**Foldable camera quadcopter: product brief**

**Who it is for**
- Beginners aged 8 and up, who fly indoors and on calm days and film with a phone.
- The buyer is a toy brand that supplies large retail chains and reviews its suppliers yearly. It repairs returned aircraft itself, so a worn drive must be replaced with a small screwdriver and no soldering.

**Volume**
- 200,000 a year.

**Targets**
- Take-off mass 120 g, battery included.
- Hover for 10 minutes on one charge, drawing about 15 W.
- Open, with blades turning: within 310 x 310 mm.
- Folded by hand, blades on: within 180 x 165 mm.
- Height on the floor, sensors fitted: 60 mm.
- Camera view set anywhere from level to straight down. It must touch nothing when the aircraft stands on a hard floor.
- Senses walls on all four sides. The sensing unit comes off by hand, because the buyer also lists the aircraft without it.
- Control range 20 m.
- Survives a 1 m fall onto a wooden floor.

**Must work with**
- The buyer's 2.4 GHz hand controller and its Wi-Fi phone app.
- The buyer's USB lead, which charges a 3.7 V lithium pack outside the aircraft.
- Clip-on rotor guards, designed later by others. Leave a place for them.

**Environment and standards**
- 5 to 35 °C, dry, household dust.
- EN 71-1 and EN IEC 62115. A blocked rotor must not overheat.

**The maker**
- A consumer-goods factory with a toolroom, machining, presswork, plastics moulding, painting, board assembly and final assembly. Its regular suppliers cover castings, springs, gears, turned and headed parts, rubber, foam, motors, cells and connectors.

The designer's answer:

Heights are measured from the belly's underside, in mm.

## Lift, and where the energy goes

My mass budget is body 44 g, four arms 45, four rotors 13, battery 24, sensor head 8 and camera 3. That makes 137 g, already over the brief's 120, so I size the drive for 137. Each rotor then carries 34 g, or 0.34 N.

Ideal hover power is T^1.5/√(2ρA). A 123 mm propeller needs 1.15 W and a 65 mm one 2.2 W. The larger disc nearly halves the power, and it still fits the 310 mm square.

## Choices at the main forks

| Question | Chosen | Rejected | Why |
|---|---|---|---|
| Drive | Coreless motor and one spur stage | Direct drive | The large propeller takes about 4.9 mN m at 7,000 rpm; the motor gives 1.0 at its rated current |
| Folding | Hinges at the tips of fixed shoulders | Fixed arms | Open blades span 278 mm; the folded limit is 180 |
| Hinge place | 37 mm from the rotor | At the body's side, about 60 mm from it | Two 60 mm arms, with only about 80 mm between such hinges, would overlap when folded; at 37 the folded pods clear by about 7 mm |
| Board and battery | At two heights, overlapping by 18 mm | Side by side | 32 + 29.6 mm will not fit a waist about 40 wide |
| Obstacle sensing | Plug-in head above the blades | Sensors in the body's sides | The turning blades would cross a spreading beam |

## Rotor drive

An 8520 motor at 15,000 rpm/V gives 0.64 mN m/A. At 1.8 A, less 0.2 A idle, that is 1.02 mN m. Gears of 10 and 54 teeth, module 0.4, at 90% efficiency raise it to 1.02 × 5.4 × 0.9 = 4.95 mN m. The 3 A limit gives 8.7 mN m.

The steel shaft runs in two sintered bushes pressed into one moulded tower, so one moulding holds both bearings and the motor's seat at the 12.8 mm gear centres. Lift passes from propeller to collar to shaft; the shaft's head pushes up on the gear, and the gear's hub bears on the lower bush. The collar is pressed on until its floor meets the shaft's end. That sets 0.3 mm end play without shims.

## Arms that fold but stay open in flight

Each arm's eye turns on a hollow post, 5.4 across near its top, with about 0.2 mm play. A shell screw passes up the post, so one feature makes both the hinge and the joint. The fold axis is vertical, so lift cannot fold the arm; in flight it is mainly the rotor's reaction that acts on it, 8.7 mN m at most.

A tongue in the arm's floor, 1.1 thick, clicks over a pip. The pip lifts it 0.65 at 8.3 from its root, a strain of 1.5 × 1.1 × 0.65/8.3² = 1.6%. I estimate 45 mN m to release it. The ends of the shoulder's window, backed by solid pads, are the stops.

## A camera that can look down on the floor

The camera is a drum on two trunnions, with an O-ring at each end for friction. In mid-tilt its ring's edge sweeps to 2.9 below the belly. Feet 3.5 high leave 0.6. Two heels behind the drum stop it at level, and the barrel meets the bay's floor at 90°.

## Power, boards and wires

Hover draws an estimated 4.3 A. Nine tenths of an 800 mAh cell lasts 0.72/4.3 h = 10 minutes. The worst current is 4 × 3 A plus 0.4 A for the rest, within the 15 A plug and the 20 A cell. The controller stops all motors if one stays for 0.3 s above 2.5 A, or above half of what it would draw if blocked at that throttle.

The pack slides into the tail and latches. Its lid is wider than its tray and the mouth is stepped to match, so it will not enter upside down.

Motor leads, 1.0 thick, run inside the beam and round a sleeve in the eye, through a way 1.2 wide at its narrowest. The sleeve keeps them off the post. Slack in the body takes up the fold. The control aerial is a quarter wave, about 30 mm.

## Materials and processes

| Pieces | Material | Process | What it asks of the shape |
|---|---|---|---|
| Shells, arms, gear covers, camera, head, battery case | ABS | Injection moulding | Walls about 0.9 to 1.1, draft 0.6 to 1°; shells and arms part at one height, 14 |
| Nose trim, lens ring | ABS | Moulded, painted | Gates on hidden faces |
| Pinion | PA6 | Moulded | Teeth and bore in one mould half |
| Main gear, collar | Acetal | Moulded | Acetal hardly swells, so the mesh keeps its backlash |
| Propellers | PP | Moulded, two hands | Blades that bend in a crash |
| Rotor shaft | Stainless steel 304 | Cold headed, knurled, ground | Diameters step down from the head |
| Boards | FR4 | Etched, reflowed | Flat, on screws or clamped |
| Barometer gasket and foam | Foam | Die cut | Constant thickness |

At 200,000 aircraft and 800,000 arms a year, moulds suit every plastic piece. Motors, bushes, cell, camera and Wi-Fi modules, lamps, connectors, O-rings and 36 tapping screws are bought.

## Assembly, and replacing an arm

1. Press in the bushes, push in the motor with its pinion, and screw on the lower arm.
2. Pass the shaft and gear up through the bushes, press on the collar, and close the gear cover.
3. Fit the Wi-Fi board, tail lamps, camera and trim to the belly, then the flight board.
4. Set the arms on their posts and plug them in.
5. Close the top shell with eight screws from below, then fit propellers, head and battery.

For service, the head and battery come off by hand. With the blades turned aside, eight screws free the top shell; then the arm unplugs and lifts off its post.

## Check against the brief

| Target | Verdict |
|---|---|
| 120 g | Missed: 137 g estimated. Without 20 g of motors and about 15 of boards, wires and screws, body and arms are 54 g of plastic. Their walls must become a sixth thinner, down to about 0.75, near the least that ABS fills; that saves 9 g at most, if the 1 m fall allows it, and the buyer must be asked about the other 8. The model below still lacks the thinner walls, and this holds up its release |
| 10 min hover | To be tested: 10 min calculated, no margin |
| 15 W | Missed: 4.3 A × 3.7 V = 15.9 W; 7 g less gives ((4.3 − 0.4) × (130/137)^1.5 + 0.4) × 3.7 = 14.8 W, to be measured in hover |
| Open, 310 x 310 | Met: 278 x 273 |
| Folded, 180 x 165 | Met: about 161 x 147, with the blades turned to lie parallel |
| Height 60 | Not shown: 56.4 + 3.5 = 59.9 as drawn, but the 0.1 left must cover the tolerances of the stacked shells, head and receiver. Add these up, and lower the dome if they come to more |
| Camera level to down, clear of the floor | Met: 0.6 clearance at the worst angle |
| Walls on four sides | Four emitters and one receiver fitted; range to be tested |
| Head off by hand | Two sprung hooks; pull to be tested |
| 20 m range, 1 m fall | To be tested |
| Drive replaced with a screwdriver | Met: the whole arm is the spare |
| Buyer's controller, app and USB lead | To be tested |
| Rotor guards | Slot in each pod; fit to be tested |
| 5 to 35 °C, household dust | Open: a cell gives less at 5 °C and the 10 min have no margin, so lighter walls or a larger cell are needed; motor heat to be measured at 35 °C; for dust, see the gears below |
| EN 71-1, EN IEC 62115 | To be tested |
| Blocked rotor | To be tested; the controller cuts it off at low throttle too (see motor heat below) |
| 200,000 a year | Processes suit it; not costed |

The height sets the head's shape. Its ports sit at 50.4, about 4 above the blades' highest point; lowering them by 4.5 would put them level with the blades. So the ports stay high, and the roof lies at 53.6, only 0.2 clear of the emitters. A roof at 58.2 would bring the aircraft to 64.5, which is 4.5 too high. The receiver's dome stands 2.8 above the roof, and its view must be tested.

The weak spots:
- **Climb on a low battery.** I estimate 43 g a rotor at 3.5 V, against 34 g in hover. Flight trials must show that this still steadies the aircraft; if not, the controller has to land it at a higher voltage.
- **Motor heat.** At rated current a motor loses 1.8² × 0.5 = 1.6 W inside an ABS seat. Windows at the top help, but the temperature must be measured. A rotor blocked at low throttle can stay under the 2.5 A cut-off and lose up to 2.5² × 0.5 = 3.1 W, so the controller's second limit follows the throttle. At a mean 1.25 V a blocked motor draws 1.25/0.5 = 2.5 A. A turning one generates about 1.0 V against that and draws (1.25 − 1.0)/0.5 = 0.5 A; the limit lies between them, at 1.25 A. In 0.3 s the blocked motor takes in 3.1 × 0.3 = 0.9 J. Nearly all of that stays in the winding, which I estimate at 0.5 g of copper, and warms it by 0.9/(0.5 × 0.39) = 4.6 °C.
- **Arm rattle.** The pip presses the open arm onto its stop with about 12 mN m, and most of that goes once the hinge's play is taken up. The rotor's reaction pulls the arm off the stop, so the pips must move further past the stops, or the eye fit its post more closely.
- **No seal on the gears.** Dust can enter round the motor's face, which covers the pinion's hole, and round the tower. Unless a run in household dust shows that the gears last, both gaps need a seal.

design.py (build123d, millimetres) builds the pieces and their assembly, and ends with product, the parts list, where each made piece names the folder of its shop programs. Its other words: bodies: what moves as one, the first standing still; joins: how the copies of a body hold; joints: a tree, each at 0 in the pose drawn; after: joints that move first; holds_by: the pair that keeps a setting, or hand, or load; stops: copies that meet at the end of a range; couples: gears, screws, belts and cables; cables: drawn only; order: each copy with the way it comes from, and how far; show: about six seconds of the product at work; comes_out: pulls right out; limbs: a latch, tab or flap that bends as part of its piece; yearly: how many are made in a year; spec: the ratings, loads, sizes and flows of such a product; drives: what moves each axis; tools: tool points with their payload; balances: it walks, flies, swims or balances. Part 1 of 3:

FILE: design.py
"""Folding camera quadcopter with an infrared obstacle head. The nose points to -y, the aircraft's left is +x."""

import functools
import math

from build123d import *


WALL, THIN, SHELL = 1.1, 0.95, 0.9  # the small mouldings; the pods and the battery case; the shells
DRAFT, PIN_DRAFT = 1.0, 0.6
SEAM = 14.0  # shells and arms all part at this height
GAP = 0.1
# Heights count from the belly's underside. Four hollow feet keep the lens off the ground at any tilt
FEET, FEET_D, FEET_HIGH = [(s * x, y) for x, y in ((18, -50), (12, 30)) for s in (1, -1)], 4.8, 3.5

# Body. Half the plan at the seam, nose to tail: x, y, corner radius.
PLAN = [(0, -75.6, 60), (13.4, -74.8, 6), (27, -64.4, 1.6), (29.2, -32, 3), (22.5, -23, 1.5), (20, 20, 1.5), (25.4, 26.5, 4), (22.6, 57, 3), (14.6, 61.5, 20), (0, 63, 40)]
# The roof: y, height of the crown, x and z of the crease, x and z of the flank's end.
ROOF = [(-80, 22, 12.5, 21.3, 23, 19.3), (-64, 26, 13.3, 25.5, 24.6, 23.4), (-48, 29.7, 13.8, 29.2, 25.9, 26.6), (-32, 32.2, 14.3, 31.7, 27.2, 28), (-16, 33.8, 14.8, 33, 27.5, 27.2),
        (0, 34.4, 15, 33.6, 27.5, 26), (16, 34.3, 15.2, 33.3, 27.5, 24.4), (32, 33.6, 15.2, 32.4, 27.5, 22.5), (48, 32.3, 15, 30.9, 27.5, 19.5), (64, 30.4, 14.5, 28.7, 27, 15.5)]
ROOF_ROUND, ROOF_END = 3.5, 80
HOOD_STEP, HOOD_BEVEL = {-80: 1.1, -64: 0.85, -48: 0.4}, 2.2  # the flanks stand above the hood's middle panel by a bevel that fades beside the button: its height at y, its width
BROW = [(21, -0.6), (41, 15)]  # the bevel over the trim: z, and how far it stands back
BILGE_HIGH, BILGE_IN = 5.0, 3.5  # the belly's rounded lower edge
BELLY_NOSE = -69.8
VENT_X, VENT_Y, VENT_Z, VENT_SIZE, VENT_SLOPE = 17.6, (-2.5, 10, 22.5), (31.3, 31.1, 30.5), (2.4, 8), 25
BUTTON_Y, BUTTON_D, BUTTON_SLIT, BUTTON_NECK, BUTTON_ROOT = -41, 9, 0.6, 4.4, -33.6
BUTTON_RING, BUTTON_RELIEF = (4, 5.4), 0.25
PLUNGER_D, PLUNGER_Y, PLUNGER_GAP = 2.2, -44.2, 0.35
BODY_POSTS = [((s * x, y), z) for x, y, z in ((21.5, -39, 21), (21.2, 27.7, 19)) for s in (1, -1)]  # place, and height of the screwed joint
REAR_POSTS, REAR_WELL = [at for at, _ in BODY_POSTS[2:]], (5.4, 12)  # these join the wall, and their wells notch the bilge: across, deep
WALL_RIBS, LOCATOR = [(23.5, -29), (19, -12), (17.8, 8)], 1.5
POST_D, POST_BORE, POST_FLOOR, POST_SOCKET, BOSS_D = 5.4, 3.4, 1.2, 3.6, 3.3
PILOT_17, CLEAR_17, PILOT_14, CLEAR_14, HEAD_ROOM_14 = 1.35, 1.9, 1.1, 1.6, 2.9  # for tapping screws 1.7 and 1.4
GUSSET = (24.5, -34)  # inner edge and y of a rib at each front shoulder's root
TAIL_LAMP_X, TAIL_LAMP_Y = 18.6, 55.9  # one each side of the battery, in the seam

# Shoulders and hinges. A corner: hinge x, y; heading of the arm; of the shoulder; way of folding; the propeller's heading; its hand.
CORNERS = {"FL": (47, -54, -35, -26, 1, 108, "A"), "FR": (-47, -54, 215, 206, -1, 122, "B"),
           "RL": (46, 52.5, 37, 35, -1, 153, "B"), "RR": (-46, 52.5, 143, 145, 1, 50, "A")}
FOLD = 130
SHOULDER_HALF, SHOULDER_TIP, SHOULDER_NOSE, SHOULDER_KNEE = 8.3, 6.5, 4, 2.2
SHOULDER_ROOT = {"F": (27, 9.8), "R": (35, 8.3)}  # length, and half the width there
SHOULDER_LOW, SHOULDER_HIGH, SHOULDER_BEVEL = 7.4, 21.6, 1.3
WINDOW_LOW, WINDOW_HIGH = 10.2, 18.2
HINGE_JOINT, THRUST_RING = 14.2, (6, 8)
TAB_REACH, TAB_WIDTH, TAB_THICK = 12, 7, 1.3
PIP_RADIUS, PIP_TOP, PIP_HIGH, PIP_FLANK = 7.5, 0.9, 0.75, 50
PIP_PAST = 1.6  # degrees beyond each stop: the tongue stays 0.25 up the pip's flank, and presses the arm onto the stop with 12 mN m

# Arm, about the rotor's axis, +x outward.
ARM = 37
BEAM_WIDTH, BEAM_LOW, BEAM_HIGH, BEAM_ROUND, BEAM_BLEND = 11, WINDOW_LOW + GAP, WINDOW_HIGH - GAP, 0.9, 1.0
POD_R, POD_BACK, POD_BACK_HALF, POD_LOW, POD_HIGH = 13, 18.5, 8, 5.1, 23
DECK_RIM, DECK_PEAK, DECK_THICK, RIB_PEAK, RIB_PITCH, RIBS = 19.6, 23.4, 1.0, 24.9, 29, 11
GUARD_SLOT_HALF, GUARD_SLOT_HIGH, COVER_THICK = 48, 17.6, 0.95
TOWER_D, TOWER_HIGH = 6.2, 25.8
TOWER_FOOT, TOWER_LOW, TOWER_BORE = 5.7, 9.6, 2.4
SEAT_D, SEAT_LOW, SEAT_HIGH, SEAT_WINDOW, SEAT_SILL, SEAT_MOUTH = 10.6, 18, 32.3, 2.6, 26.8, 5
SPINE_WIDTH, SPINE_HIGH = 3.8, 24.6  # the ridge from the rotor's tower to the motor's seat
SEAT_LAND = (25.8, 28.8)
EYE_D, EYE_HUB, EYE_SLEEVE, WIRE_SLOT = POST_D + 0.2, 7.7, 7.5, (12.4, 15.8)
EYE_OUTER, EYE_ROOM = 12, 0.25  # the eye is wider than the beam, so that the leads pass round its sleeve; the shoulder's room round it
LEAD, LEAD_PITCH = 1.0, 1.05  # the motors' leads, 26 AWG UL1571, as the JST EH crimps take them
TONGUE_ROOT, TONGUE_TIP, TONGUE_WIDTH, TONGUE_END, TONGUE_HOLE, TONGUE_SLIT = 15.8, 5.6, 5, 4, 2, 1  # from the hinge
STRUT_AT, STRUT_WIDTH = 9.5, 6.5
ARM_SCREWS = [(4.6, 5.3), (4.6, -5.3)]  # a driver reaches them between the gear's spokes
LUGS, LUG_D, LUG_BOSS = [(12.9, 0), (-19.6, 0)], 3.6, 2.9
PINION_HOLE = 6

# Drive: an 8520 coreless motor and one spur stage
MOTOR_D, MOTOR_LENGTH, MOTOR_CAP, MOTOR_SHAFT, MOTOR_STICKOUT = 8.5, 20, 2, 1.0, 5.2
MODULE, PINION_TEETH, GEAR_TEETH, SHIFT, BACKLASH, TIP_RELIEF = 0.4, 10, 54, 0.4, 0.1, 0.06  # contact ratio 1.37; the centres may stray 0.13 each way
CENTRES = MODULE * (PINION_TEETH + GEAR_TEETH) / 2
FLOOR = BEAM_LOW + WALL
MOTOR_Z, MOTOR_PLAY, MOTOR_KNURL = FLOOR - 0.5, 0.3, 1.07
PINION_WIDTH, GEAR_Z, GEAR_WIDTH, GEAR_HUB, GEAR_RIM, SPOKES = 4, 6.3, 2.2, 3.8, 18.8, 6
SHAFT_D, SHAFT_END, SHAFT_LENGTH, SHAFT_HEAD = 1.97, 1.8, 28, (3, 0.7)  # the journal is ground; the end is thinner, so that its knurl passes the bushes
SHAFT_SEAT = (2.05, 3)  # the gear's: diameter, length
KNURL_GRIP = 0.02  # a bore under its plain shaft; the knurl's crests stand about 0.1 over that
BUSH_BORE, BUSH_D, BUSH_LENGTH, BUSH_GRIP, END_PLAY = 2, 3.5, 2, 0.05, 0.3
COLLAR_D, COLLAR_Z, COLLAR_STEP, COLLAR_TOP, COLLAR_FLATS = 4.1, TOWER_HIGH + END_PLAY / 2, 36, 41.4, 2.9

# Propeller. The blade: radius, height of its middle line, pitch as a slope, thickness; and its plan.
BLADE = [(0, 43.4, 0.58, 1.35), (16, 43.4, 0.36, 1.0), (32, 44.2, 0.27, 0.85), (48, 44.9, 0.21, 0.8), (64, 45.3, 0.17, 0.75)]
CAMBER = 0.013
BLADE_PLAN = [(0.5, -1.2, 0), (19, -13.6, 9), (61.7, -4.4, 3.5), (61.7, 5, 3.5), (19, 7.8, 45), (0.5, 2.6, 0)]
HUB_D, HUB_LOW, HUB_HIGH, HUB_CAP, HUB_WEB = 5.7, 30.5, 46.2, (6, 3.7), 1.1

# Nose: trim, lamps, camera.
TRIM = [(0, 17.3, 0), (18.8, 17.3, 0), (18.8, SEAM, 0), (25.9, SEAM, 0), (25.9, 21.8, 1.8), (13.2, 21.5, 0), (11, 20.8, 0), (0, 21.2, 0)]
TRIM_THICK, TRIM_TAB, TRIM_TAB_TOP = 1.2, SHELL + 0.15, 22
LAMP_X, LAMP_Y, LAMP_Z = 22.35, -62.8, 18
CAMERA_Y, CAMERA_Z, CAMERA_R, CAMERA_HALF, TILT = -65, 9.4, 7.7, 12.5, 90
BARREL, BARREL_REACH, RING, RING_THICK, RING_HOLE, RING_PEG = (16, 11), 10, (16.6, 11.6), 1.5, 6.2, (5.6, 1.6)
RING_BEVEL = (1.6, 0.6)  # wide, deep
TRUNNION_D, TRUNNION_END, TRUNNION_PLAY, FRICTION_CORD = 4, 15.4, 0.25, 1  # an O-ring at each end of the drum keeps the tilt
CAMERA_SCREW_X, SENSOR, LENS_D = 9.4, (8, 3), 5.6
HEEL_X, HEEL_WIDTH, HEEL_HIGH, HEEL_REACH = 5.5, 1.5, 2.5, 9.5  # two heels behind the drum land on the bay's back wall when the lens is level
CHEEK_IN, CHEEK_OUT, CHEEK_FRONT, CHEEK_HIGH, BAY_BACK = 13.2, 18.6, -72, 17.25, -56.6

# Sensor head.
HEAD, HEAD_LOW, HEAD_SEAM, HEAD_HIGH, HEAD_ROUND = (26.4, 30.6), 42, 50.4, 53.6, (3.8, 1.5)  # the rounds below and above the seam; the roof lies close over the emitters, to keep the height under 60
BAND_FROM, BAND_PROUD = 10.2, 0.4
SCORE_Y, SCORE = -11.9, (0.5, 0.2)  # the line round the head's front: wide, deep
FOOT, FOOT_FLANGE, FOOT_FLANGE_TOP, FOOT_ROUND = (22, 28), 0.8, 35.6, 2.5
PAD, PAD_Z = (18, 24), 34.7
PORT_D, PORT_RING, DOME_D = 3.1, (5.6, 0.4), 5.8
HEAD_SCREWS, HEAD_PEGS, PEG_D, PEG_LENGTH = [(6, -9.2), (-6, 7.2)], [(-6, -9.2), (6, 7.2)], 2.6, 7  # the pegs enter before the plug's pins, and take side knocks
LIGHT_WELL = (6.2, 8.3)  # half sizes of the wall that shuts the receiver off from the emitters
HOOK_X, HOOK_Y, HOOK_WIDTH, HOOK_CATCH, HOOK_BARB = 7.1, 1, 4, 33.3, 0.5
HEAD_BOARD, HEAD_BOARD_Z, HEAD_PLUG_Y, PIN_PITCH = (22, 26, 0.8), 45, -4.6, 2.54
EMITTER_LEGS, RECEIVER_LEGS = 6.4, -1.4

# Boards and battery
BOARD_HALF, BOARD_FRONT, BOARD_BACK, BOARD_Z, BOARD_THICK = 16, -50.5, 10, 16.5, 0.8
BOARD_HOLES = [(s * 13, y) for y in (-47, -19) for s in (1, -1)]
BOARD_TOP = BOARD_Z + BOARD_THICK
MOTOR_SOCKETS = {"FL": (12.4, -39.5, 90), "FR": (-12.4, -39.5, 90), "RL": (11.3, 6.3, 180), "RR": (-11.3, 6.3, 180)}
SMALL_SOCKETS = {"left lamp": (5.5, -47.5, 0), "right lamp": (-5.5, -47.5, 0), "left tail lamp": (3.2, 7, 180), "right tail lamp": (-3.2, 7, 180)}
CAMERA_SOCKET, CAMERA_WAYS = (-6.6, -40.6, 90), 4
EH, PICO = (2.5, 2.5, 3.8, 6, 2.1, 0.64), (1.25, 1.5, 3.2, 4.2, 1.2, 0.32)  # JST EH and Molex PicoBlade: pitch, from the last pin to the end, width, height, the plug above that, pin
AERIAL_PAD, BAROMETER = (14, -13.5), (-10.5, -11)
FOAM_SIDE, FOAM_ROUND, FOAM_THICK, GASKET_THICK, GASKET_WINDOW = 9.5, 0.8, 2, 1.5, 3.5  # the BMP280 is 2 x 2.5 x 0.95
SWITCH, SWITCH_TRAVEL = (4.2, 3.2, 1.6, 2.5), 0.2
WIFI, WIFI_Y = (20, 18, 3), -43
SILL, SILL_FRONT = 1.5, 52
CASE_HALF, CASE_FRONT, CASE_BACK, CASE_LOW, CASE_HIGH = 14, -8, 68.5, SILL + GAP, 11.2  # its last 6 mm stand out of the tail as a grip
CASE_KEY = 0.8  # the lid overhangs the tray by this, and passes only the top of the mouth: the pack won't enter upside down
GRIP_FROM, GRIP_PITCH, GRIP_RIBS, GRIP_ROUND = 61.3, 2, 4, 7
CELL, CELL_Y = (25, 43, 8), 21.5  # it has 0.7 of room to swell
LATCH_ROOT, LATCH_TIP, LATCH_WIDTH, LATCH_THICK = 44.5, 66.1, 12, 1.4
BARB_Y, BARB_WIDTH, BARB_HIGH, BARB_RAMP, BARB_PLAY = 58.6, 8, 1.1, 3.5, 0.3
THUMB_Y, THUMB_PITCH, THUMB_HIGH, THUMB_TRAVEL = 64.6, 2, 2.6, 2.4  # 1.8 mm and 4 N at the thumb's ridges lift the barb clear
CONTACT, CONTACT_Z, CONTACT_EARS = (10, 5.5, 5), 8.7, (1.2, 2.4)  # the socket's ears are unequal, so that it fits its pocket one way up
POLES = [(2.8, 0, 1.4), (-2.8, 0, 1.4), (0, 1.2, 0.7)]  # plus, minus, thermistor: x, height over the middle, pin
POLE_LENGTH, POLE_KEY = 4.2, (1.8, 1.1, 4.9)  # the key under the pins is longer than they: wide, high, long
PLUG_LENGTH, PLUG_TAILS_Y, SOCKET_WALL = 4, -10.3, 1.3
KEEPERS = [(14, 19, 26, 2.5), (50, 55, 60.4, 1.7)]  # y of the front end, of the ramp's foot and of its top; the ramp's rise


def lean(height, angle=DRAFT):
    return abs(height) * math.tan(math.radians(angle))


def polar(radius, angle):
    return radius * math.cos(math.radians(angle)), radius * math.sin(math.radians(angle))


def both_sides(half):
    """A whole outline from its +x half."""
    return half + [(-x, y, r) for x, y, r in reversed(half) if x]


def rectangle(x0, x1, y0, y1, radius=0):
    return [(x0, y0, radius), (x1, y0, radius), (x1, y1, radius), (x0, y1, radius)]


def outline(corners, z=0.0, inset=0.0):
    """A wire through anticlockwise corners (x, y, radius), moved inward by inset."""
    points, runs = [Vector(x, y, z) for x, y, _ in corners], []
    for k, (_, _, radius) in enumerate(corners):
        into, out = (points[k] - points[k - 1]).normalized(), (points[(k + 1) % len(points)] - points[k]).normalized()
        turn = math.atan2(into.cross(out).Z, into.dot(out))
        inward = Vector(0, 0, 1).cross(into + out).normalized()
        tip = points[k] + inward * (inset / math.cos(turn / 2))
        radius = radius and max(radius - math.copysign(1, turn) * inset, 0.4)
        leg = radius * abs(math.tan(turn / 2))
        runs.append((tip - into * leg, tip + inward * math.copysign(radius / math.cos(turn / 2) - radius, turn), tip + out * leg))
    edges = []
    for k, run in enumerate(runs):
        if corners[k][2]:
            edges.append(Edge.make_three_point_arc(*run))
        edges.append(Edge.make_line(run[2], runs[(k + 1) % len(runs)][0]))
    return Wire(edges)


def prism(corners, *levels, ruled=True):
    """The outline lofted through levels (z, inset)."""
    return Solid.make_loft([outline(corners, z, inset) for z, inset in levels], ruled)


def block(x0, x1, y0, y1, z0, z1):
    return Solid.make_box(abs(x1 - x0), abs(y1 - y0), abs(z1 - z0), Plane((min(x0, x1), min(y0, y1), min(z0, z1))))


def pin(at, d, root, tip, draft=PIN_DRAFT):
    """A drafted boss, or the core pin of a hole, that is d across at its tip."""
    plane = Plane((*at, root), z_dir=(0, 0, tip - root))
    if not draft:
        return Solid.make_cylinder(d / 2, abs(tip - root), plane)
    return Solid.make_cone(d / 2 + lean(tip - root, draft), d / 2, abs(tip - root), plane)


def lead_in(at, d, z, way, size=0.3):
    """The chamfer at the mouth of a hole that goes from z along way."""
    return Solid.make_cone(d / 2 + size + 0.1, d / 2 - 0.1, size + 0.2, Plane((*at, z - 0.1 * way), z_dir=(0, 0, way)))


def rib(x0, x1, y0, y1, root, tip):
    """A drafted rib that has these sizes at its tip."""
    return prism(rectangle(*sorted((x0, x1)), *sorted((y0, y1))), (root, -lean(tip - root, PIN_DRAFT)), (tip, 0))


def rod(start, way, d, length):
    return Solid.make_cylinder(d / 2, length, Plane(start, z_dir=way))


def hinge_place(corner, shoulder=False):
    x, y, arm, stub, *_ = CORNERS[corner]
    return Location((x, y, 0), stub if shoulder else arm)


def arm_place(corner):
    return hinge_place(corner) * Location((ARM, 0, 0))


def rotor_place(corner):
    return Location(arm_place(corner).position, CORNERS[corner][5])


HINGES = [corner[:2] for corner in CORNERS.values()]
SHELL_SCREWS = [(at, HINGE_JOINT) for at in HINGES] + BODY_POSTS
NOSE_END = [3 * far - 2 * near for near, far in zip(PLAN[1][:2], PLAN[2][:2])]
NOSE_PLAN = both_sides([*PLAN[:2], (*NOSE_END, 0), (NOSE_END[0], 0, 0)])


# ---------------------------------------------------------------- body

def roof_section(y, crown, crease_x, crease_z, flank_x, flank_z, inset):
    """Crown, bevel, flank and the round-over into the side."""
    step, valley_x = HOOD_STEP.get(y, 0), crease_x - HOOD_BEVEL
    valley_z = crown - (crown - crease_z) * (valley_x / crease_x) ** 2
    crease_z += step
    bevel = math.atan2(valley_z - crease_z, HOOD_BEVEL)
    slope, end = math.atan2(crease_z - flank_z, flank_x - crease_x), math.radians(ROOF_END)
    normal = lambda angle: Vector(math.sin(angle), 0, math.cos(angle))
    centre = Vector(flank_x, y, flank_z) - normal(slope) * ROOF_ROUND
    arc = [centre + normal(angle) * (ROOF_ROUND - inset) for angle in (slope, (slope + end) / 2, end)]
    corner = lambda x, z, a, b: Vector(x, y, z) - normal((a + b) / 2) * (inset / math.cos((a - b) / 2))
    valley, crease = corner(valley_x, valley_z, 0, bevel), corner(crease_x, crease_z, bevel, slope)
    foot = Vector(arc[2].X + (arc[2].Z - 6 + inset) / math.tan(end), y, 6 - inset)
    other = lambda p: Vector(-p.X, p.Y, p.Z)
    return Wire([Edge.make_three_point_arc(other(valley), (0, y, crown - inset), valley), Edge.make_line(valley, crease), Edge.make_line(crease, arc[0]), Edge.make_three_point_arc(*arc),
                 Edge.make_line(arc[2], foot), Edge.make_line(foot, other(foot)), Edge.make_line(other(foot), other(arc[2])),
                 Edge.make_three_point_arc(*map(other, arc[::-1])), Edge.make_line(other(arc[0]), other(crease)), Edge.make_line(other(crease), other(valley))])


@functools.cache
def roof(inset=0.0):
    return Solid.make_loft([roof_section(*row, inset * 1.03) for row in ROOF])


def shoulder_plan(corner):
    length, root = SHOULDER_ROOT[corner[0]]
    half = [(-length, root, 0), (SHOULDER_KNEE, SHOULDER_HALF, 2), (SHOULDER_TIP, SHOULDER_NOSE, 2)]
    return [(u, -v, r) for u, v, r in half] + half[::-1]


@functools.cache
def top_skin(inset=0.0):
    """The top shell as one solid; with an inset, the room in it."""
    low, knee, high = SEAM - inset, SHOULDER_HIGH - SHOULDER_BEVEL - 0.4 * inset, SHOULDER_HIGH - inset
    with BuildPart() as skin:
        add(prism(both_sides(PLAN), (low, inset - lean(inset)), (40, inset + lean(40 - SEAM))))
        add(roof(inset), mode=Mode.INTERSECT)
        add(block(-32, 32, -80, -58, BROW[0][0], 30) - prism(NOSE_PLAN, *[(z, back + inset) for z, back in BROW]), mode=Mode.SUBTRACT)
        side = inset + lean(knee - SEAM)
        add([hinge_place(c, True) * prism(shoulder_plan(c), (low, inset - lean(inset)), (knee, side), (high, side + high - knee)) for c in CORNERS])
    return skin.part


def window(corner, z):
    """What the arm sweeps between its two stops, from the seam to z."""
    way, half = CORNERS[corner][4], BEAM_WIDTH / 2 + 0.02
    far, side = polar(22, FOLD), polar(half, FOLD + 90)
    corners = [(-half / math.tan(math.radians(FOLD / 2)), -half), (18, -half), (18, 18), (far[0] + side[0], far[1] + side[1])]
    past = SEAM + math.copysign(2, SEAM - z)
    sweep = prism([(u, way * v, 0) for u, v in corners][::way], (past, -lean(2)), (z, lean(z - SEAM)))
    return hinge_place(corner) * (sweep + pin((0, 0), EYE_OUTER + 2 * EYE_ROOM - 2 * lean(z - SEAM), past, z, DRAFT))


def stop_pads(root):
    """Solid corners behind both ends of each window, which take a hand's force on the arm"""
    pads = lambda way: (rib(0.8, 9, -4.5 * way, -10 * way, root, SEAM), Rotation(0, 0, FOLD * way) * rib(6, 16, 4.5 * way, 7.3 * way, root, SEAM))
    return [hinge_place(c) * pad for c in CORNERS for pad in pads(CORNERS[c][4])]


def hinge_ribs(corner, back, root, tip):
    """A cross of ribs that ties the hinge to its shoulder's walls"""
    return [hinge_place(corner, True) * rib(*span, root, tip) for span in ((-back, 8, -SHELL / 2, SHELL / 2), (-SHELL / 2, SHELL / 2, -10, 10))]


def trim_prism(inset=0.0):
    return Plane.XZ * prism(both_sides(TRIM), (-LAMP_Y - 0.5, inset), (85, inset))


def trim_notch():
    """The opening for the trim in the top shell."""
    half = [(0, SEAM - 2, 0), (TRIM[3][0] + lean(2), SEAM - 2, 0), (TRIM[4][0] - lean(8), *TRIM[4][1:]), *TRIM[5:]]
    return Plane.XZ * prism(both_sides(half)[1:], (-LAMP_Y, -0.05), (85, -0.05))


def vents(grow=0.0):
    """Three dimples in each flank."""
    well = prism(rectangle(-VENT_SIZE[0] / 2, VENT_SIZE[0] / 2, -VENT_SIZE[1] / 2, VENT_SIZE[1] / 2, 0.5), (-4, -grow), (4, -grow - 0.2))
    dimple = well & Rotation(0, VENT_SLOPE, 0) * block(-9, 9, -9, 9, -grow, 9)
    return [Location((s * VENT_X, y, z), 90 - 90 * s) * dimple for y, z in zip(VENT_Y, VENT_Z) for s in (1, -1)]


@functools.cache
def button_slit():
    with BuildPart() as slit:
        with BuildSketch(Plane.XY.offset(26)):
            for grow, mode in ((BUTTON_SLIT, Mode.ADD), (0, Mode.SUBTRACT)):
                with Locations((0, BUTTON_Y)):
                    Circle(BUTTON_D / 2 + grow, mode=mode)
                    Rectangle(BUTTON_NECK + 2 * grow, BUTTON_ROOT - BUTTON_Y, align=(Align.CENTER, Align.MIN), mode=mode)
        extrude(amount=10)
    return slit.part


def button_relief():
    """The raised ring and bar by which a finger finds the button."""
    line = (BUTTON_RING[1] - BUTTON_RING[0]) / 2
    with BuildPart() as relief:
        with BuildSketch(Plane.XY.offset(26)):
            with Locations((0, BUTTON_Y)):
                Circle(BUTTON_RING[1] / 2)
                Circle(BUTTON_RING[0] / 2, mode=Mode.SUBTRACT)
                Rectangle(line + 2, BUTTON_D, align=(Align.CENTER, Align.MIN), mode=Mode.SUBTRACT)
                Rectangle(line, BUTTON_RING[1] / 2 + 0.3, align=(Align.CENTER, Align.MIN))
        extrude(amount=10)
        add(roof(-BUTTON_RELIEF), mode=Mode.INTERSECT)
    return relief.part


def tail_lamp_holes():
    """Half of each lies in each shell's rim"""
    return [rod((s * TAIL_LAMP_X, TAIL_LAMP_Y + 1, SEAM), (0, 1, 0), 3.15, 5) for s in (1, -1)]


def keeper(front, foot, top, rise):
    """A lengthwise rib that holds the battery down; its ramp leads in a pack that comes high. The rear one runs on into the tail"""
    low, back = CASE_HIGH + SHELL + 0.2, top + 3 * (top > SILL_FRONT)
    profile = [(front, low), (foot, low), (top, low + rise), *[(back, low + rise)] * (back > top), (back + lean(24), 36), (front - lean(24), 36)]
    return Plane.YZ * prism([(y, z, 0) for y, z in profile], (-2, 0), (2, 0)) & rib(-SHELL / 2, SHELL / 2, 0, 70, 37, low - 1)


def peg_holes():
    return [pin(at, PEG_D + GAP, PAD_Z + 1, PAD_Z - PEG_LENGTH) for at in HEAD_PEGS]


def trunnion_seat():
    return rod((-16, CAMERA_Y, CAMERA_Z), (1, 0, 0), TRUNNION_D + TRUNNION_PLAY, 32)


@functools.cache
def make_top_shell():
    with BuildPart() as inside:
        add([pin(at, BOSS_D, 36, z) for at, z in SHELL_SCREWS])
        add([pin(at, THRUST_RING[1], 23, WINDOW_HIGH) - pin(at, THRUST_RING[0], WINDOW_HIGH - 1, 24) for at in HINGES])
        add([web for c in CORNERS for web in hinge_ribs(c, 9, 23, WINDOW_HIGH + 0.3)])
        add([rib(s * GUSSET[0], s * 30, GUSSET[1] - WALL / 2, GUSSET[1] + WALL / 2, 36, SEAM + GAP) for s in (1, -1)])
        add([pin(at, PEG_D + 0.2 + 2 * SHELL, 36, PAD_Z - PEG_LENGTH + 0.2) for at in HEAD_PEGS])
        add(pin((0, PLUNGER_Y), PLUNGER_D, 36, BOARD_TOP + SWITCH[3] + PLUNGER_GAP))
        add([keeper(*sizes) for sizes in KEEPERS])
        for s in (1, -1):
            x = s * (CHEEK_IN + 0.3)
            add(rib(x, x + s * SHELL, CAMERA_Y - 1.6, CAMERA_Y + 1.6, 30, CAMERA_Z + 1.3) - trunnion_seat())  # shuts the trunnion's seat
            add(rib(s * 9.5, s * 10.4, PLAN[1][1] + TRIM_THICK + 0.1, -70, 30, 19))  # backs the trim
        add(vents(SHELL))
        add(top_skin(SHELL / 2) + [block(-4.5, 4.5, KEEPERS[0][0] - 1, KEEPERS[1][2] + 0.5, 5, 20), block(-16, 16, CAMERA_Y - 3, CAMERA_Y + 3, 5, 20)], mode=Mode.INTERSECT)
    with BuildPart() as shell:
        add(top_skin())
        with BuildSketch(Plane.XY.offset(PAD_Z)):
            RectangleRounded(*PAD, 2)
        extrude(amount=-1.5)
        add(button_relief())
        add(top_skin(SHELL), mode=Mode.SUBTRACT)
        add([pad & top_skin(SHELL / 2) for pad in stop_pads(23)])
        add([window(c, WINDOW_HIGH) for c in CORNERS] + [trim_notch()], mode=Mode.SUBTRACT)
        add(inside.part)
        add([*vents(), button_slit(), *tail_lamp_holes()], mode=Mode.SUBTRACT)
        add([pin(at, PILOT_17, z - 1, z + 5.6, 0) for at, z in SHELL_SCREWS], mode=Mode.SUBTRACT)
        add(peg_holes() + [lead_in(at, PEG_D + 0.25, PAD_Z, -1) for at in HEAD_PEGS], mode=Mode.SUBTRACT)
        add([block(s * (HOOK_X - 0.05), s * (PAD[0] / 2 + 0.3), HOOK_Y - HOOK_WIDTH / 2 - 0.3, HOOK_Y + HOOK_WIDTH / 2 + 0.3, 30, 36) for s in (1, -1)], mode=Mode.SUBTRACT)
        with Locations((0, HEAD_PLUG_Y, PAD_Z)):
            Box(4 * PIN_PITCH + 0.8, PIN_PITCH + 0.8, 6, mode=Mode.SUBTRACT)
    return shell.part


BELLY_PLAN = both_sides([(19.9, BELLY_NOSE, 6), (*PLAN[2][:2], 2.5), *PLAN[3:]])


@functools.cache
def hull(inset=0.0):
    """The belly without shoulders and cheeks."""
    side = inset + lean(SEAM - BILGE_HIGH)
    bilge = [(BILGE_HIGH - (BILGE_HIGH - inset) * math.sin(a), side + (BILGE_IN - inset) * (1 - math.cos(a))) for a in map(math.radians, (90, 67.5, 45, 22.5, 0))]
    with BuildPart() as solid:
        add(prism(BELLY_PLAN, (BILGE_HIGH, side), (SEAM + inset, inset - lean(inset))))
        add(prism(BELLY_PLAN, *bilge, ruled=False))
    return solid.part


def cheek(side, inset=0.0):
    """The bracket beside the camera; with an inset, the room in it."""
    x0, x1 = sorted((side * (CHEEK_IN - 1 + inset), side * (CHEEK_OUT - inset)))
    profile = [(CHEEK_FRONT + lean(SEAM), 0.5, 7), (BAY_BACK - 3, 0.5, 0), (BAY_BACK - 3, SEAM + 2 * inset, 0), (CHEEK_FRONT - lean(2 * inset), SEAM + 2 * inset, 0)]
    plan = rectangle(x0, x1, -80, BAY_BACK)
    return Plane.YZ * prism(profile, (-30, inset), (30, inset)) & prism(plan, (-1, lean(SEAM + 1)), (SEAM + 3, -lean(3)))


@functools.cache
def belly_skin(inset=0.0):
    low = WINDOW_LOW - (SHELL - inset) if inset else SHOULDER_LOW
    with BuildPart() as skin:
        add(hull(inset))
        add([hinge_place(c, True) * prism(shoulder_plan(c), (low, inset + lean(SEAM - low)), (SEAM + inset, inset - lean(inset))) for c in CORNERS])
        add([cheek(s, inset) for s in (1, -1)])
    return skin.part


def camera_bay(grow=0.0):
    return prism(rectangle(-CHEEK_IN, CHEEK_IN, -90, BAY_BACK), (-1, -grow), (20, -grow - lean(21, PIN_DRAFT)))


@functools.cache
def shoulder_pockets():
    """Each shoulder is cored out from below, under the floor on which its arm turns"""
    body = prism(BELLY_PLAN, (SHOULDER_LOW - 2, -0.05), (SEAM, -0.05))
    ribs = lambda c: [*hinge_ribs(c, 30, WINDOW_LOW, SHOULDER_LOW - 2), pin(CORNERS[c][:2], POST_D, WINDOW_LOW, SHOULDER_LOW - 2)]
    return [hinge_place(c, True) * prism(shoulder_plan(c), (SHOULDER_LOW - 1, SHELL + 0.1), (WINDOW_LOW - WALL, SHELL + 0.2)) - [body, *ribs(c)] for c in CORNERS]


def locators():
    """Ribs on the belly's walls; they stand above the seam and back the top shell's rim"""
    room = (hull(SHELL / 2) & block(-30, 30, -40, 20, 0, SEAM)) + prism(BELLY_PLAN, (SEAM, SHELL + 0.15), (SEAM + LOCATOR, SHELL + 0.5))
    return [rib(s * x, s * 30, y - SHELL / 2, y + SHELL / 2, 0, SEAM + LOCATOR) & room for x, y in WALL_RIBS for s in (1, -1)]


def screw_wells():
    return [pin(at, POST_BORE, -1, z - POST_FLOOR) for at, z in SHELL_SCREWS] + [pin(at, REAR_WELL[0], -1, REAR_WELL[1]) for at in REAR_POSTS]


def detent_tab(corner):
    return hinge_place(corner) * prism(rectangle(SHOULDER_TIP - 1.5, TAB_REACH, -TAB_WIDTH / 2, TAB_WIDTH / 2, 2.5), (WINDOW_LOW - TAB_THICK, 0), (WINDOW_LOW, 0))


def battery_mouth():
    """It is wider at the top, for the lid"""
    opening = lambda half, low: prism(rectangle(-half, half, 54, 75), (low, 0), (SEAM + 1, -lean(SEAM + 1 - low, PIN_DRAFT)))
    return opening(CASE_HALF + GAP, SILL) + opening(CASE_HALF + CASE_KEY + 2 * GAP, CASE_HIGH - 0.3)


def feet(inset=0.0):
    """With an inset, the room in them."""
    return [pin(at, FEET_D - 2 * inset, 0.2 + inset, inset - FEET_HIGH, 5) for at in FEET]


def hinge_post(at):
    top, point = HINGE_JOINT + POST_SOCKET, 0.35
    return pin(at, POST_D, WINDOW_LOW - 0.5, top - 2 * point) + pin(at, POST_D - 2 * point, top - 2 * point, top, math.degrees(math.atan(0.5)))


@functools.cache
def make_belly():
    rail, slot = CASE_HALF + GAP + lean(BOARD_Z - SHELL, PIN_DRAFT), (TRUNNION_D + TRUNNION_PLAY) / 2
    pocket, ear, post = CASE_FRONT - 2 * GAP - PLUG_LENGTH - 0.1, CONTACT[0] / 2 + CONTACT_EARS[0] + 0.3, CASE_HALF + CASE_KEY + 0.3
    with BuildPart() as inside:
        add([pin(at, POST_D, 0, z + POST_SOCKET - 1) for at, z in BODY_POSTS])
        add([pin(at, REAR_WELL[0] + 2 * THIN, 0, REAR_WELL[1] + WALL) for at in REAR_POSTS])
        add([rib(x, math.copysign(30, x), y - SHELL / 2, y + SHELL / 2, 0, WINDOW_LOW - 1) for (x, y), _ in BODY_POSTS[:2]])
        add([pin(at, BOSS_D, 0, BOARD_Z) for at in BOARD_HOLES])
        for s in (1, -1):
            add(rib(s * rail, s * (rail + 0.9), CASE_FRONT - SHELL, 61, 0, 3.8))
            add(rib(s * 8.6, s * 9.5, CASE_FRONT - SHELL, SILL_FRONT + 1, 0, SILL))  # the battery's runners
            add(rib(s * post, s * (post + 0.9), -3, 2, 0, BOARD_Z))
            add(rib(s * (CONTACT[0] / 2 + 0.25), s * (ear + SHELL), CASE_FRONT - SHELL - GAP, CASE_FRONT - GAP, 0, CASE_HIGH))  # the plug's pocket: front, side with its buttress, and back
            add(rib(s * ear, s * (ear + SHELL), pocket - 3, CASE_FRONT - GAP, 0, CASE_HIGH))
            add(rib(s * 3, s * (ear + SHELL), pocket - WALL, pocket, 0, CASE_HIGH))
            add(rib(s * (WIFI[0] / 2 + 0.2), s * (WIFI[0] / 2 + 1.1), WIFI_Y + 2, WIFI_Y + 8, 0, 3.5))
            x0, x1 = s * TAIL_LAMP_X - SHELL / 2, s * TAIL_LAMP_X + SHELL / 2  # the tail lamp's flange lies on this rib, between its horn and the wall
            add(rib(x0, x1, TAIL_LAMP_Y - 1.3, 61, 0, SEAM) - rib(x0 - 1, x1 + 1, TAIL_LAMP_Y - 0.05, 62, SEAM + 1, SEAM - 1.95))
        add(rib(-rail - 0.4, rail + 0.4, CASE_FRONT - SHELL - GAP, CASE_FRONT - GAP, 0, CONTACT_Z - CONTACT[2] / 2 - 2 * GAP))
        add(block(-rail - 0.4, rail + 0.4, SILL_FRONT, 64, 0, SILL))
        add(hull(SHELL / 2) + block(-26, 26, -52, 53, SEAM, 30), mode=Mode.INTERSECT)
    with BuildPart() as belly:
        add(belly_skin())
        add(feet())
        add([belly_skin(SHELL) - camera_bay(SHELL), *feet(SHELL)], mode=Mode.SUBTRACT)
        for s in (1, -1):
            x0, x1 = sorted((s * (CHEEK_IN - 1), s * CHEEK_OUT))
            add(prism(rectangle(x0, x1, CHEEK_FRONT, CHEEK_FRONT + SHELL), (SEAM, 0), (CHEEK_HIGH, lean(CHEEK_HIGH - SEAM, PIN_DRAFT))))
        add([pad & belly_skin(SHELL / 2) for pad in stop_pads(WINDOW_LOW - 1)] + locators())
        add([camera_bay(), battery_mouth(), *shoulder_pockets(), *tail_lamp_holes(), *(window(c, WINDOW_LOW) for c in CORNERS)], mode=Mode.SUBTRACT)
        add(block(-CHEEK_IN - 0.5, CHEEK_IN + 0.5, CAMERA_Y + BARREL[1] / 2 + 0.05, BAY_BACK + 0.5, 0, SHELL))  # the camera's stop
        add([trunnion_seat(), rib(-16, 16, CAMERA_Y - slot, CAMERA_Y + slot, SEAM + 1, CAMERA_Z)], mode=Mode.SUBTRACT)
        add(rib(-4, 4, BAY_BACK - 1, BAY_BACK + 2, SEAM + 1, CAMERA_Z - 2), mode=Mode.SUBTRACT)  # the ribbon's way
        add(inside.part)
        add([hinge_post(at) for at in HINGES] + [detent_tab(c) for c in CORNERS])
        pip = pin((0, 0), PIP_TOP, WINDOW_LOW - GAP, WINDOW_LOW + PIP_HIGH, 90 - PIP_FLANK)
        add([hinge_place(c) * Location(polar(PIP_RADIUS, turn * CORNERS[c][4])) * pip for c in CORNERS for turn in (-PIP_PAST, FOLD + PIP_PAST)])
        add(screw_wells(), mode=Mode.SUBTRACT)
        add([pin(at, CLEAR_17, z - 2, z + 1, 0) + pin(at, BOSS_D + 0.15, z + 5, z) for at, z in SHELL_SCREWS], mode=Mode.SUBTRACT)
        add([pin(at, PILOT_17, BOARD_Z + 1, BOARD_Z - 8, 0) for at in BOARD_HOLES], mode=Mode.SUBTRACT)
        add(block(-BARB_WIDTH / 2 - 0.5, BARB_WIDTH / 2 + 0.5, BARB_Y - BARB_RAMP - 1.5, BARB_Y + BARB_PLAY, -1, 2), mode=Mode.SUBTRACT)  # the battery's catch
    return belly.part


def nose(inset):
    """All that lies behind the nose's face."""
    return prism(NOSE_PLAN, (0, inset - lean(SEAM)), (35, inset + lean(35 - SEAM)))


@functools.cache
def make_nose_trim():
    with BuildPart() as tabs:  # trapped behind the shells' rims
        add(block(-8, 8, -80, -60, 19.8, TRIM_TAB_TOP))
        add([block(s * 20.5, s * 24, -80, -60, SEAM - 1.4, SEAM + 1.2) for s in (1, -1)])
        add(nose(TRIM_TAB), mode=Mode.INTERSECT)
        add(nose(TRIM_TAB + WALL), mode=Mode.SUBTRACT)
    with BuildPart() as trim:
        add(trim_prism())
        add(nose(0), mode=Mode.INTERSECT)
        saddles = [Plane.XZ * (pin((s * LAMP_X, LAMP_Z), 7, 72, -LAMP_Y) & rib(s * 18, s * LAMP_X, 0, 30, 72, -LAMP_Y)) for s in (1, -1)]  # the lamps' flanges stop on these
        add(nose(TRIM_THICK) - saddles, mode=Mode.SUBTRACT)
        add(tabs.part)
        add([Plane.XZ * pin((s * LAMP_X, LAMP_Z), 5, 60, 71) for s in (1, -1)], mode=Mode.SUBTRACT)
    return trim.part


# ---------------------------------------------------------------- camera, about its tilt axis: +z looks out of the lens, +y is up

def drum(inset, way):
    """The front (way 1) or back (way -1) half of the camera's drum."""
    r = CAMERA_R - inset
    with BuildPart() as half:
        with BuildSketch(Plane.YZ):
            Circle(r)
            if way > 0:
                add(Face(outline([(0, 0, 0), (r, 0, 0), (r - lean(r), r, 1.4 - inset), (0, r, 0)])))
        extrude(amount=CAMERA_HALF + 1, both=True)
        add(prism(rectangle(-CAMERA_HALF, CAMERA_HALF, -10, 10), (0, inset), (way * 10, inset + lean(10))), mode=Mode.INTERSECT)
    return half.part


def stadium(size, inset=0.0):
    return Face(outline(rectangle(-size[0] / 2, size[0] / 2, -size[1] / 2, size[1] / 2, size[1] / 2 - 0.2), 0, inset))


CAMERA_SCREWS = [(s * CAMERA_SCREW_X, 0) for s in (1, -1)]


@functools.cache
def make_camera_front():
    face = BARREL_REACH - WALL
    with BuildPart() as front:
        add(drum(0, 1))
        extrude(stadium(BARREL), BARREL_REACH, taper=PIN_DRAFT)
        add(drum(WALL, 1), mode=Mode.SUBTRACT)
        extrude(stadium(BARREL, WALL), face, taper=PIN_DRAFT, mode=Mode.SUBTRACT)
        add([rod((s * (CAMERA_HALF - WALL), 0, 0), (s, 0, 0), TRUNNION_D, TRUNNION_END - CAMERA_HALF + WALL) for s in (1, -1)])
        add([pin(at, LUG_BOSS, CAMERA_R - 0.5, 0) for at in CAMERA_SCREWS])
        add([pin(at, PILOT_14, -1, 5.5, 0) for at in CAMERA_SCREWS], mode=Mode.SUBTRACT)
        with Locations((0, 0, BARREL_REACH)):
            Hole(LENS_D / 2 + 0.05, 2)
            with GridLocations(2 * RING_PEG[0], 0, 2, 1):
                Hole(RING_PEG[1] / 2 + 0.05, 2)
    return front.part


def camera_wells():
    return [pin(at, HEAD_ROOM_14, -CAMERA_R - 1, -POST_FLOOR) for at in CAMERA_SCREWS]


@functools.cache
def make_camera_back():
    sole = SEAM - CAMERA_Z + GAP / 2
    with BuildPart() as back:
        add(drum(0, -1))
        add([rib(s * HEEL_X, s * (HEEL_X + HEEL_WIDTH), sole, sole + HEEL_HIGH, -WALL, -HEEL_REACH) for s in (1, -1)])
        add(drum(WALL, -1) - [pin(at, HEAD_ROOM_14 + 2 * WALL, -CAMERA_R, 0) for at in CAMERA_SCREWS], mode=Mode.SUBTRACT)
        add([rod((s * (CAMERA_HALF - WALL - GAP), 0, 0), (s, 0, 0), TRUNNION_D + 0.2, 3) for s in (1, -1)], mode=Mode.SUBTRACT)
        add(camera_wells() + [pin(at, CLEAR_14, -2, 1, 0) for at in CAMERA_SCREWS], mode=Mode.SUBTRACT)
        with Locations((0, 0, -CAMERA_R)):
            Box(7, 2, 4, mode=Mode.SUBTRACT)  # the ribbon's way
    return back.part


@functools.cache
def make_lens_ring():
    with BuildPart() as ring:
        rim = RING_THICK - RING_BEVEL[1]
        loft([Location((0, 0, z)) * stadium(RING, inset) for z, inset in ((0, 0), (rim, lean(rim, 3)), (RING_THICK, RING_BEVEL[0]))], ruled=True)
        with Locations((0, 0, RING_THICK)):
            CounterSinkHole(RING_HOLE / 2 - 0.25, RING_HOLE / 2 + 0.1)
        add([pin((s * RING_PEG[0], 0), RING_PEG[1], 0.5, -1.6, 0) for s in (1, -1)])
        chamfer(ring.edges().group_by(Axis.Z)[0], 0.3)
    return ring.part


# ---------------------------------------------------------------- arm

def pod_plan(inset=0.0):
    """A circle about the rotor, with tangents back to the flat face at the beam."""
    touch = math.degrees(math.atan2(POD_BACK_HALF, -POD_BACK) - math.acos(POD_R / math.hypot(POD_BACK, POD_BACK_HALF)))
    r, back = POD_R - inset, inset - POD_BACK
    x, y = polar(r, touch)
    half = (r * r - back * x) / y
    with BuildSketch() as plan:
        with BuildLine():
            ThreePointArc((x, -y), (r, 0), (x, y))
            Polyline((x, y), (back, half), (back, -half), (x, -y))
        make_face()
        fillet(plan.vertices().group_by(Axis.X)[0], 1.5 - inset * 0.6)
    return plan.sketch.face()


def pod(z0, inset0, z1, inset1):
    return Solid.make_loft([Location((0, 0, z)) * pod_plan(inset).outer_wire() for z, inset in ((z0, inset0), (z1, inset1))], True)


def pod_room(z0, inset0, z1, inset1):
    """The room in a pod, less the insets; the back wall, which carries the beam, is the thickest."""
    room = pod(z0, THIN + inset0, z1, THIN + inset1)
    return room & Location((WALL - THIN, 0, 0)) * room


def beam(z, inset=0.0):
    """The beam from the seam to z, round about the hinge."""
    half = BEAM_WIDTH / 2 - inset
    with BuildPart() as solid:
        with BuildSketch(Plane.XY.offset(SEAM)) as plan:
            with Locations((-ARM, 0)):
                Circle(EYE_OUTER / 2 - inset)
                Rectangle(ARM - POD_BACK + 0.5 + 2 * inset, 2 * half, align=(Align.MIN, Align.CENTER))
            fillet(plan.vertices().group_by(Axis.X)[-2], BEAM_BLEND + inset)
        extrude(amount=z - SEAM, taper=DRAFT)
        if not inset:
            rim = solid.edges().group_by(Axis.Z)[-1 if z > SEAM else 0]
            fillet(rim.sort_by(Axis.X)[:-1], BEAM_ROUND)
    return solid.part


def beam_root(part):
    """The edges at which the beam meets the pod."""
    boxes = [(edge, edge.bounding_box()) for edge in part.edges()]
    return [edge for edge, box in boxes if -POD_BACK - GAP < box.min.X and box.max.X < 0.3 - POD_BACK and max(box.max.Y, -box.min.Y) < BEAM_WIDTH / 2 + GAP]


def cone(rim, peak, reach=25):
    """A solid under a roof that falls from peak at the rotor's tower to rim at the pod's wall."""
    with BuildPart() as solid:
        with BuildSketch(Plane.XZ):
            Polygon((0, 0), (reach, 0), (reach, rim), (POD_R - 1.4, rim), (TOWER_D / 2 - 0.5, peak), (0, peak), align=None)
        revolve()
    return solid.part


def wire_slot(z):
    """The leads leave the eye here"""
    return block(-ARM - 7, -ARM - 3.2, -7, 7, z, 2 * SEAM - z)


def guard_slot():
    """A rotor guard clips in here."""
    corners = [(*polar(r, a), 0) for r, a in ((POD_R - 2, -GUARD_SLOT_HALF), (2 * POD_R, -GUARD_SLOT_HALF), (2 * POD_R, GUARD_SLOT_HALF), (POD_R - 2, GUARD_SLOT_HALF))]
    return prism(corners, (SEAM - 1, -lean(1)), (GUARD_SLOT_HIGH, lean(GUARD_SLOT_HIGH - SEAM)))


MOTOR_AT = (-CENTRES, 0)


def motor_bore():
    """Drafted up to a straight land; the land and three straight ribs below it grip the 8520 can."""
    grip, top = MOTOR_D - 0.06, MOTOR_Z + MOTOR_LENGTH + MOTOR_PLAY
    with BuildPart() as bore:
        add(pin(MOTOR_AT, grip, SEAM - 1, SEAT_LAND[0], DRAFT))
        with Locations((*MOTOR_AT, SEAT_LOW)), PolarLocations(MOTOR_D / 2, 3, 60):
            Box(2, 1.2, SEAT_LAND[0] - SEAT_LOW, align=(Align.CENTER, Align.CENTER, Align.MIN), mode=Mode.SUBTRACT)
        add([pin(MOTOR_AT, grip, SEAM - 1, SEAT_LAND[1], 0), pin(MOTOR_AT, grip - 2 * lean(top - SEAT_LAND[1], PIN_DRAFT), SEAT_LAND[1], top)])
    return bore.part


def seat_windows():
    """Four windows round the motor's end cap."""
    half = SEAT_WINDOW / 2
    profile = [(-half, SEAT_SILL, 1.1), (half, SEAT_SILL, 1.1), (half + 0.15, SEAT_HIGH + 1, 0), (-half - 0.15, SEAT_HIGH + 1, 0)]
    return [Location(MOTOR_AT, turn) * (Plane.XZ * prism(profile, (-7, 0), (7, 0))) for turn in (0, 90)]


def lead_slit():
    """The leads drop through this slit in the motor's seat, which also lets it spring"""
    return Location(MOTOR_AT) * rib(2, 6, -LEAD - GAP, LEAD + GAP, SEAT_HIGH + 1, SEAT_LOW - 1)


def beam_cheeks(root):
    """The beam's walls are doubled beside the detent's tongue, where it bends most"""
    near, far, wall = EYE_HUB / 2 + 0.3 - ARM, TONGUE_ROOT + 1.5 - ARM, (BEAM_WIDTH - WALL) / 2
    corners = [(near - 1, wall), (near, TONGUE_END / 2 + TONGUE_SLIT), (far, TONGUE_WIDTH / 2 + TONGUE_SLIT + 0.2), (far, wall)]
    return [prism([(x, s * y, 0) for x, y in corners][::s], (root, -lean(SEAM - root, PIN_DRAFT)), (SEAM, 0)) for s in (1, -1)]


def beam_strut():
    """It reaches down between the lower arm's walls, backs them where the fold's stop presses, and guides the leads"""
    x, half = STRUT_AT - ARM, STRUT_WIDTH / 2
    plate = lambda reach, tip: rib(x - WALL / 2, x + WALL / 2, -reach, reach, BEAM_HIGH - WALL + GAP, tip)
    return plate(half, SEAM - 1.3) + plate(4, SEAM + GAP) - rib(x - 2, x + 2, -1, 1, SEAM - 2, WIRE_SLOT[1])


def eye_bore():
    """It tapers as the post does"""
    return pin((-ARM, 0), EYE_D, WIRE_SLOT[0] - 1, BEAM_HIGH + GAP)


def lead_room(z):
    """The leads pass between the eye's sleeve and its wall, from the seam to z"""
    return pin((-ARM, 0), EYE_OUTER - 2 * THIN - 2 * lean(z - SEAM), SEAM + math.copysign(1, SEAM - z), z, DRAFT)


def spine_core():
    return pin((-TOWER_D / 2 - 1.7, 0), SPINE_WIDTH / 2, SEAT_LOW, SPINE_HIGH - WALL)

@functools.cache
def make_upper_arm():
    with BuildPart() as top:
        with PolarLocations(0, RIBS, -RIB_PITCH * (RIBS // 2), RIB_PITCH * RIBS):
            add(rib(2, 24, -THIN / 2, THIN / 2, DECK_RIM - 0.5, RIB_PEAK))
        add(cone(POD_HIGH - 0.2, RIB_PEAK - 0.1), mode=Mode.INTERSECT)
        add([cone(DECK_RIM, DECK_PEAK), rib(-CENTRES, 0, -SPINE_WIDTH / 2, SPINE_WIDTH / 2, DECK_RIM - 0.5, SPINE_HIGH)])
        add(spine_core(), mode=Mode.SUBTRACT)
        add(cone(DECK_RIM - DECK_THICK, DECK_PEAK - DECK_THICK, 26), mode=Mode.SUBTRACT)
        add([pin(at, LUG_BOSS + 0.1, DECK_PEAK, SEAM) & cone(DECK_RIM - 0.5, DECK_PEAK - 0.5) for at in ARM_SCREWS])
        add(pod(SEAM, WALL / 2, 27, WALL / 2), mode=Mode.INTERSECT)
    with BuildPart() as arm:
        add(pod(SEAM, 0, POD_HIGH, lean(POD_HIGH - SEAM)))
        add(beam(BEAM_HIGH))
        fillet(beam_root(arm.part), BEAM_BLEND)
        add([pod_room(SEAM, 0, DECK_RIM - 0.5, 0.25), pod_room(DECK_RIM - 0.5, 0.25, POD_HIGH, 0.16), beam(BEAM_HIGH - WALL, WALL), guard_slot(), wire_slot(WIRE_SLOT[1]), lead_room(WIRE_SLOT[1])], mode=Mode.SUBTRACT)
        add([top.part, *beam_cheeks(BEAM_HIGH - WALL + GAP), beam_strut()])
        add([pin((0, 0), TOWER_FOOT, DECK_PEAK - 0.5, TOWER_LOW), pin((0, 0), TOWER_D, DECK_PEAK - 0.5, TOWER_HIGH)])
        add([pin(MOTOR_AT, SEAT_D, DECK_RIM - 0.5, SEAT_HIGH), pin(MOTOR_AT, SEAT_D + 0.2, DECK_RIM - 0.5, SEAT_LOW)])
        fillet(arm.edges().group_by(Axis.Z)[-1], 1.0)
        add(pin((-ARM, 0), EYE_HUB, BEAM_HIGH - 0.5, WIRE_SLOT[1], DRAFT))
        add(pin((-ARM, 0), EYE_SLEEVE, WIRE_SLOT[1], WIRE_SLOT[0] + 0.05, DRAFT))  # it reaches the lower hub, and walls the leads off from the post
        add([motor_bore(), lead_in(MOTOR_AT, MOTOR_D + 0.1, SEAT_LOW, 1), pin(MOTOR_AT, SEAT_MOUTH, 25, 35, 0)], mode=Mode.SUBTRACT)
        add([*seat_windows(), lead_slit()], mode=Mode.SUBTRACT)
        add(pin((0, 0), TOWER_BORE, TOWER_LOW, TOWER_HIGH), mode=Mode.SUBTRACT)
        for z, way in ((TOWER_LOW, 1), (TOWER_HIGH, -1)):
            add([pin((0, 0), BUSH_D - BUSH_GRIP, z - way, z + way * BUSH_LENGTH, 0), lead_in((0, 0), BUSH_D - BUSH_GRIP, z, way, 0.2)], mode=Mode.SUBTRACT)
        add([pin(at, PILOT_14 - 0.05, SEAM - 1, SEAM + 5) for at in ARM_SCREWS] + [eye_bore()], mode=Mode.SUBTRACT)
    return arm.part


def arm_wells():
    return [pin(at, HEAD_ROOM_14, BEAM_LOW - 1, SEAM - WALL) for at in ARM_SCREWS]


def pip_ways():
    """The groove in which the shoulder's pips pass under the beam, beside its tongue"""
    ring = pin((-ARM, 0), 2 * PIP_RADIUS + 2.7, BEAM_LOW - 1, BEAM_LOW + PIP_HIGH + GAP, 0) - pin((-ARM, 0), 2 * PIP_RADIUS - 2.7, 0, SEAM, 0)
    return [ring & block(-ARM, 0, s * (TONGUE_WIDTH / 2 + GAP), s * 7, 0, SEAM) for s in (1, -1)]


@functools.cache
def make_lower_arm():
    eye = EYE_D + 2 * lean(BEAM_HIGH - FLOOR, PIN_DRAFT)
    with BuildPart() as arm:
        add(pod(SEAM, 0, POD_LOW, lean(SEAM - POD_LOW)))
        add(beam(BEAM_LOW))
        fillet(beam_root(arm.part), BEAM_BLEND)
        add([pod_room(SEAM, 0, BEAM_LOW + THIN, 0.16), pod_room(POD_LOW, 0.16, BEAM_LOW, 0.25), beam(FLOOR, WALL), wire_slot(WIRE_SLOT[0]), lead_room(WIRE_SLOT[0])], mode=Mode.SUBTRACT)
        add([pin(LUGS[0], LUG_BOSS, SEAM, POD_LOW), pin(LUGS[1], LUG_BOSS, BEAM_LOW + 0.5, POD_LOW)])
        add([pin(at, HEAD_ROOM_14 + 2 * WALL, BEAM_LOW + 0.5, SEAM) for at in ARM_SCREWS] + [pin((-ARM, 0), EYE_HUB, BEAM_LOW + 0.5, WIRE_SLOT[0])])
        add([pin(MOTOR_AT, MOTOR_D + 2 * WALL, BEAM_LOW + 0.5, z) for z in (FLOOR + 0.5, MOTOR_Z - WALL)])  # centres the motor's face
        add([pin(MOTOR_AT, MOTOR_D + 0.06, FLOOR + 1, MOTOR_Z), lead_in(MOTOR_AT, MOTOR_D + 0.1, FLOOR + 0.5, -1, 0.2)], mode=Mode.SUBTRACT)
        add(beam_cheeks(FLOOR - GAP))
        add(arm_wells() + [pin(at, CLEAR_14, BEAM_LOW, SEAM + 1, 0) for at in ARM_SCREWS], mode=Mode.SUBTRACT)
        add([pin(at, PILOT_14, POD_LOW - 1, POD_LOW + 5, 0) for at in LUGS], mode=Mode.SUBTRACT)
        add([pin(at, d, BEAM_LOW - 1, SEAM, 0) for at, d in (((0, 0), TOWER_FOOT + 0.16), (MOTOR_AT, PINION_HOLE), ((-ARM, 0), eye), ((PIP_RADIUS - ARM, 0), TONGUE_HOLE))], mode=Mode.SUBTRACT)
        add(lead_in((-ARM, 0), eye, BEAM_LOW, 1), mode=Mode.SUBTRACT)
        with BuildSketch(Plane.XY.offset(BEAM_LOW - 1)):  # the detent's tongue
            with Locations((-ARM, 0)):
                for grow, mode in ((TONGUE_SLIT, Mode.ADD), (0, Mode.SUBTRACT)):
                    tip, end, root = TONGUE_TIP - grow, TONGUE_END / 2 + 0.9 * grow, TONGUE_WIDTH / 2 + grow
                    Polygon((tip, -end), (TONGUE_ROOT, -root), (TONGUE_ROOT, root), (tip, end), align=None, mode=mode)
        extrude(amount=3, mode=Mode.SUBTRACT)
        add(pip_ways(), mode=Mode.SUBTRACT)
    return arm.part


@functools.cache
def make_gear_cover():
    low, inset = POD_LOW - COVER_THICK, lean(SEAM - POD_LOW)
    with BuildPart() as cover:
        extrude(Location((0, 0, low)) * pod_plan(inset), COVER_THICK, (0, 0, 1))
        chamfer(cover.edges().group_by(Axis.Z)[-1], 0.2)
        add([pin(at, LUG_D, low, POD_LOW, 0) for at in LUGS])
        lip = pod_room(POD_LOW, 0.3, POD_LOW + 0.8, 0.4) - pod_room(POD_LOW, 1.3, POD_LOW + 0.8, 1.3)
        add(lip - [pin(at, LUG_BOSS + 2, low, SEAM, 0) for at in LUGS])
        with Locations(*[(*at, POD_LOW) for at in LUGS]):
            Hole(CLEAR_14 / 2)
    return cover.part


def spur_profile(teeth, shift):
    """Involute teeth of 20 degrees, the first on +x."""
    pitch = MODULE * teeth / 2
    base, root, tip = pitch * math.cos(math.radians(20)), pitch + MODULE * (shift - 1.25), pitch + MODULE * (shift + 1) - TIP_RELIEF * (shift > 0)
    involute = lambda r: math.sqrt(max(r * r / base**2 - 1, 0)) - math.acos(min(base / r, 1))
    half = lambda r: math.degrees((math.pi / 2 + 2 * shift * math.tan(math.radians(20))) / teeth - BACKLASH / 4 / pitch + involute(pitch) - involute(r))
    radii = [root + (tip - root) * k / 4 for k in range(5)]
    with BuildSketch() as profile:
        with BuildLine():
            for middle in (360 * k / teeth for k in range(teeth)):
                for s in (-1, 1):
                    Spline([polar(r, middle + s * half(r)) for r in radii])
                ThreePointArc(*(polar(tip, middle + s * half(tip)) for s in (-1, 0, 1)))
                ThreePointArc(*(polar(root, middle + a) for a in (half(root), 180 / teeth, 360 / teeth - half(root))))
        make_face()
    return profile.sketch


@functools.cache
def make_pinion():
    with BuildPart() as pinion:
        extrude(spur_profile(PINION_TEETH, SHIFT), PINION_WIDTH)
        add([pin((0, 0), MOTOR_SHAFT - KNURL_GRIP, -1, PINION_WIDTH + 1, 0), lead_in((0, 0), MOTOR_SHAFT - KNURL_GRIP, PINION_WIDTH, -1, 0.2)], mode=Mode.SUBTRACT)
    return pinion.part


GEAR_TOP, SHAFT_STEP = TOWER_LOW - END_PLAY / 2, TOWER_HIGH - 0.2 - GEAR_Z
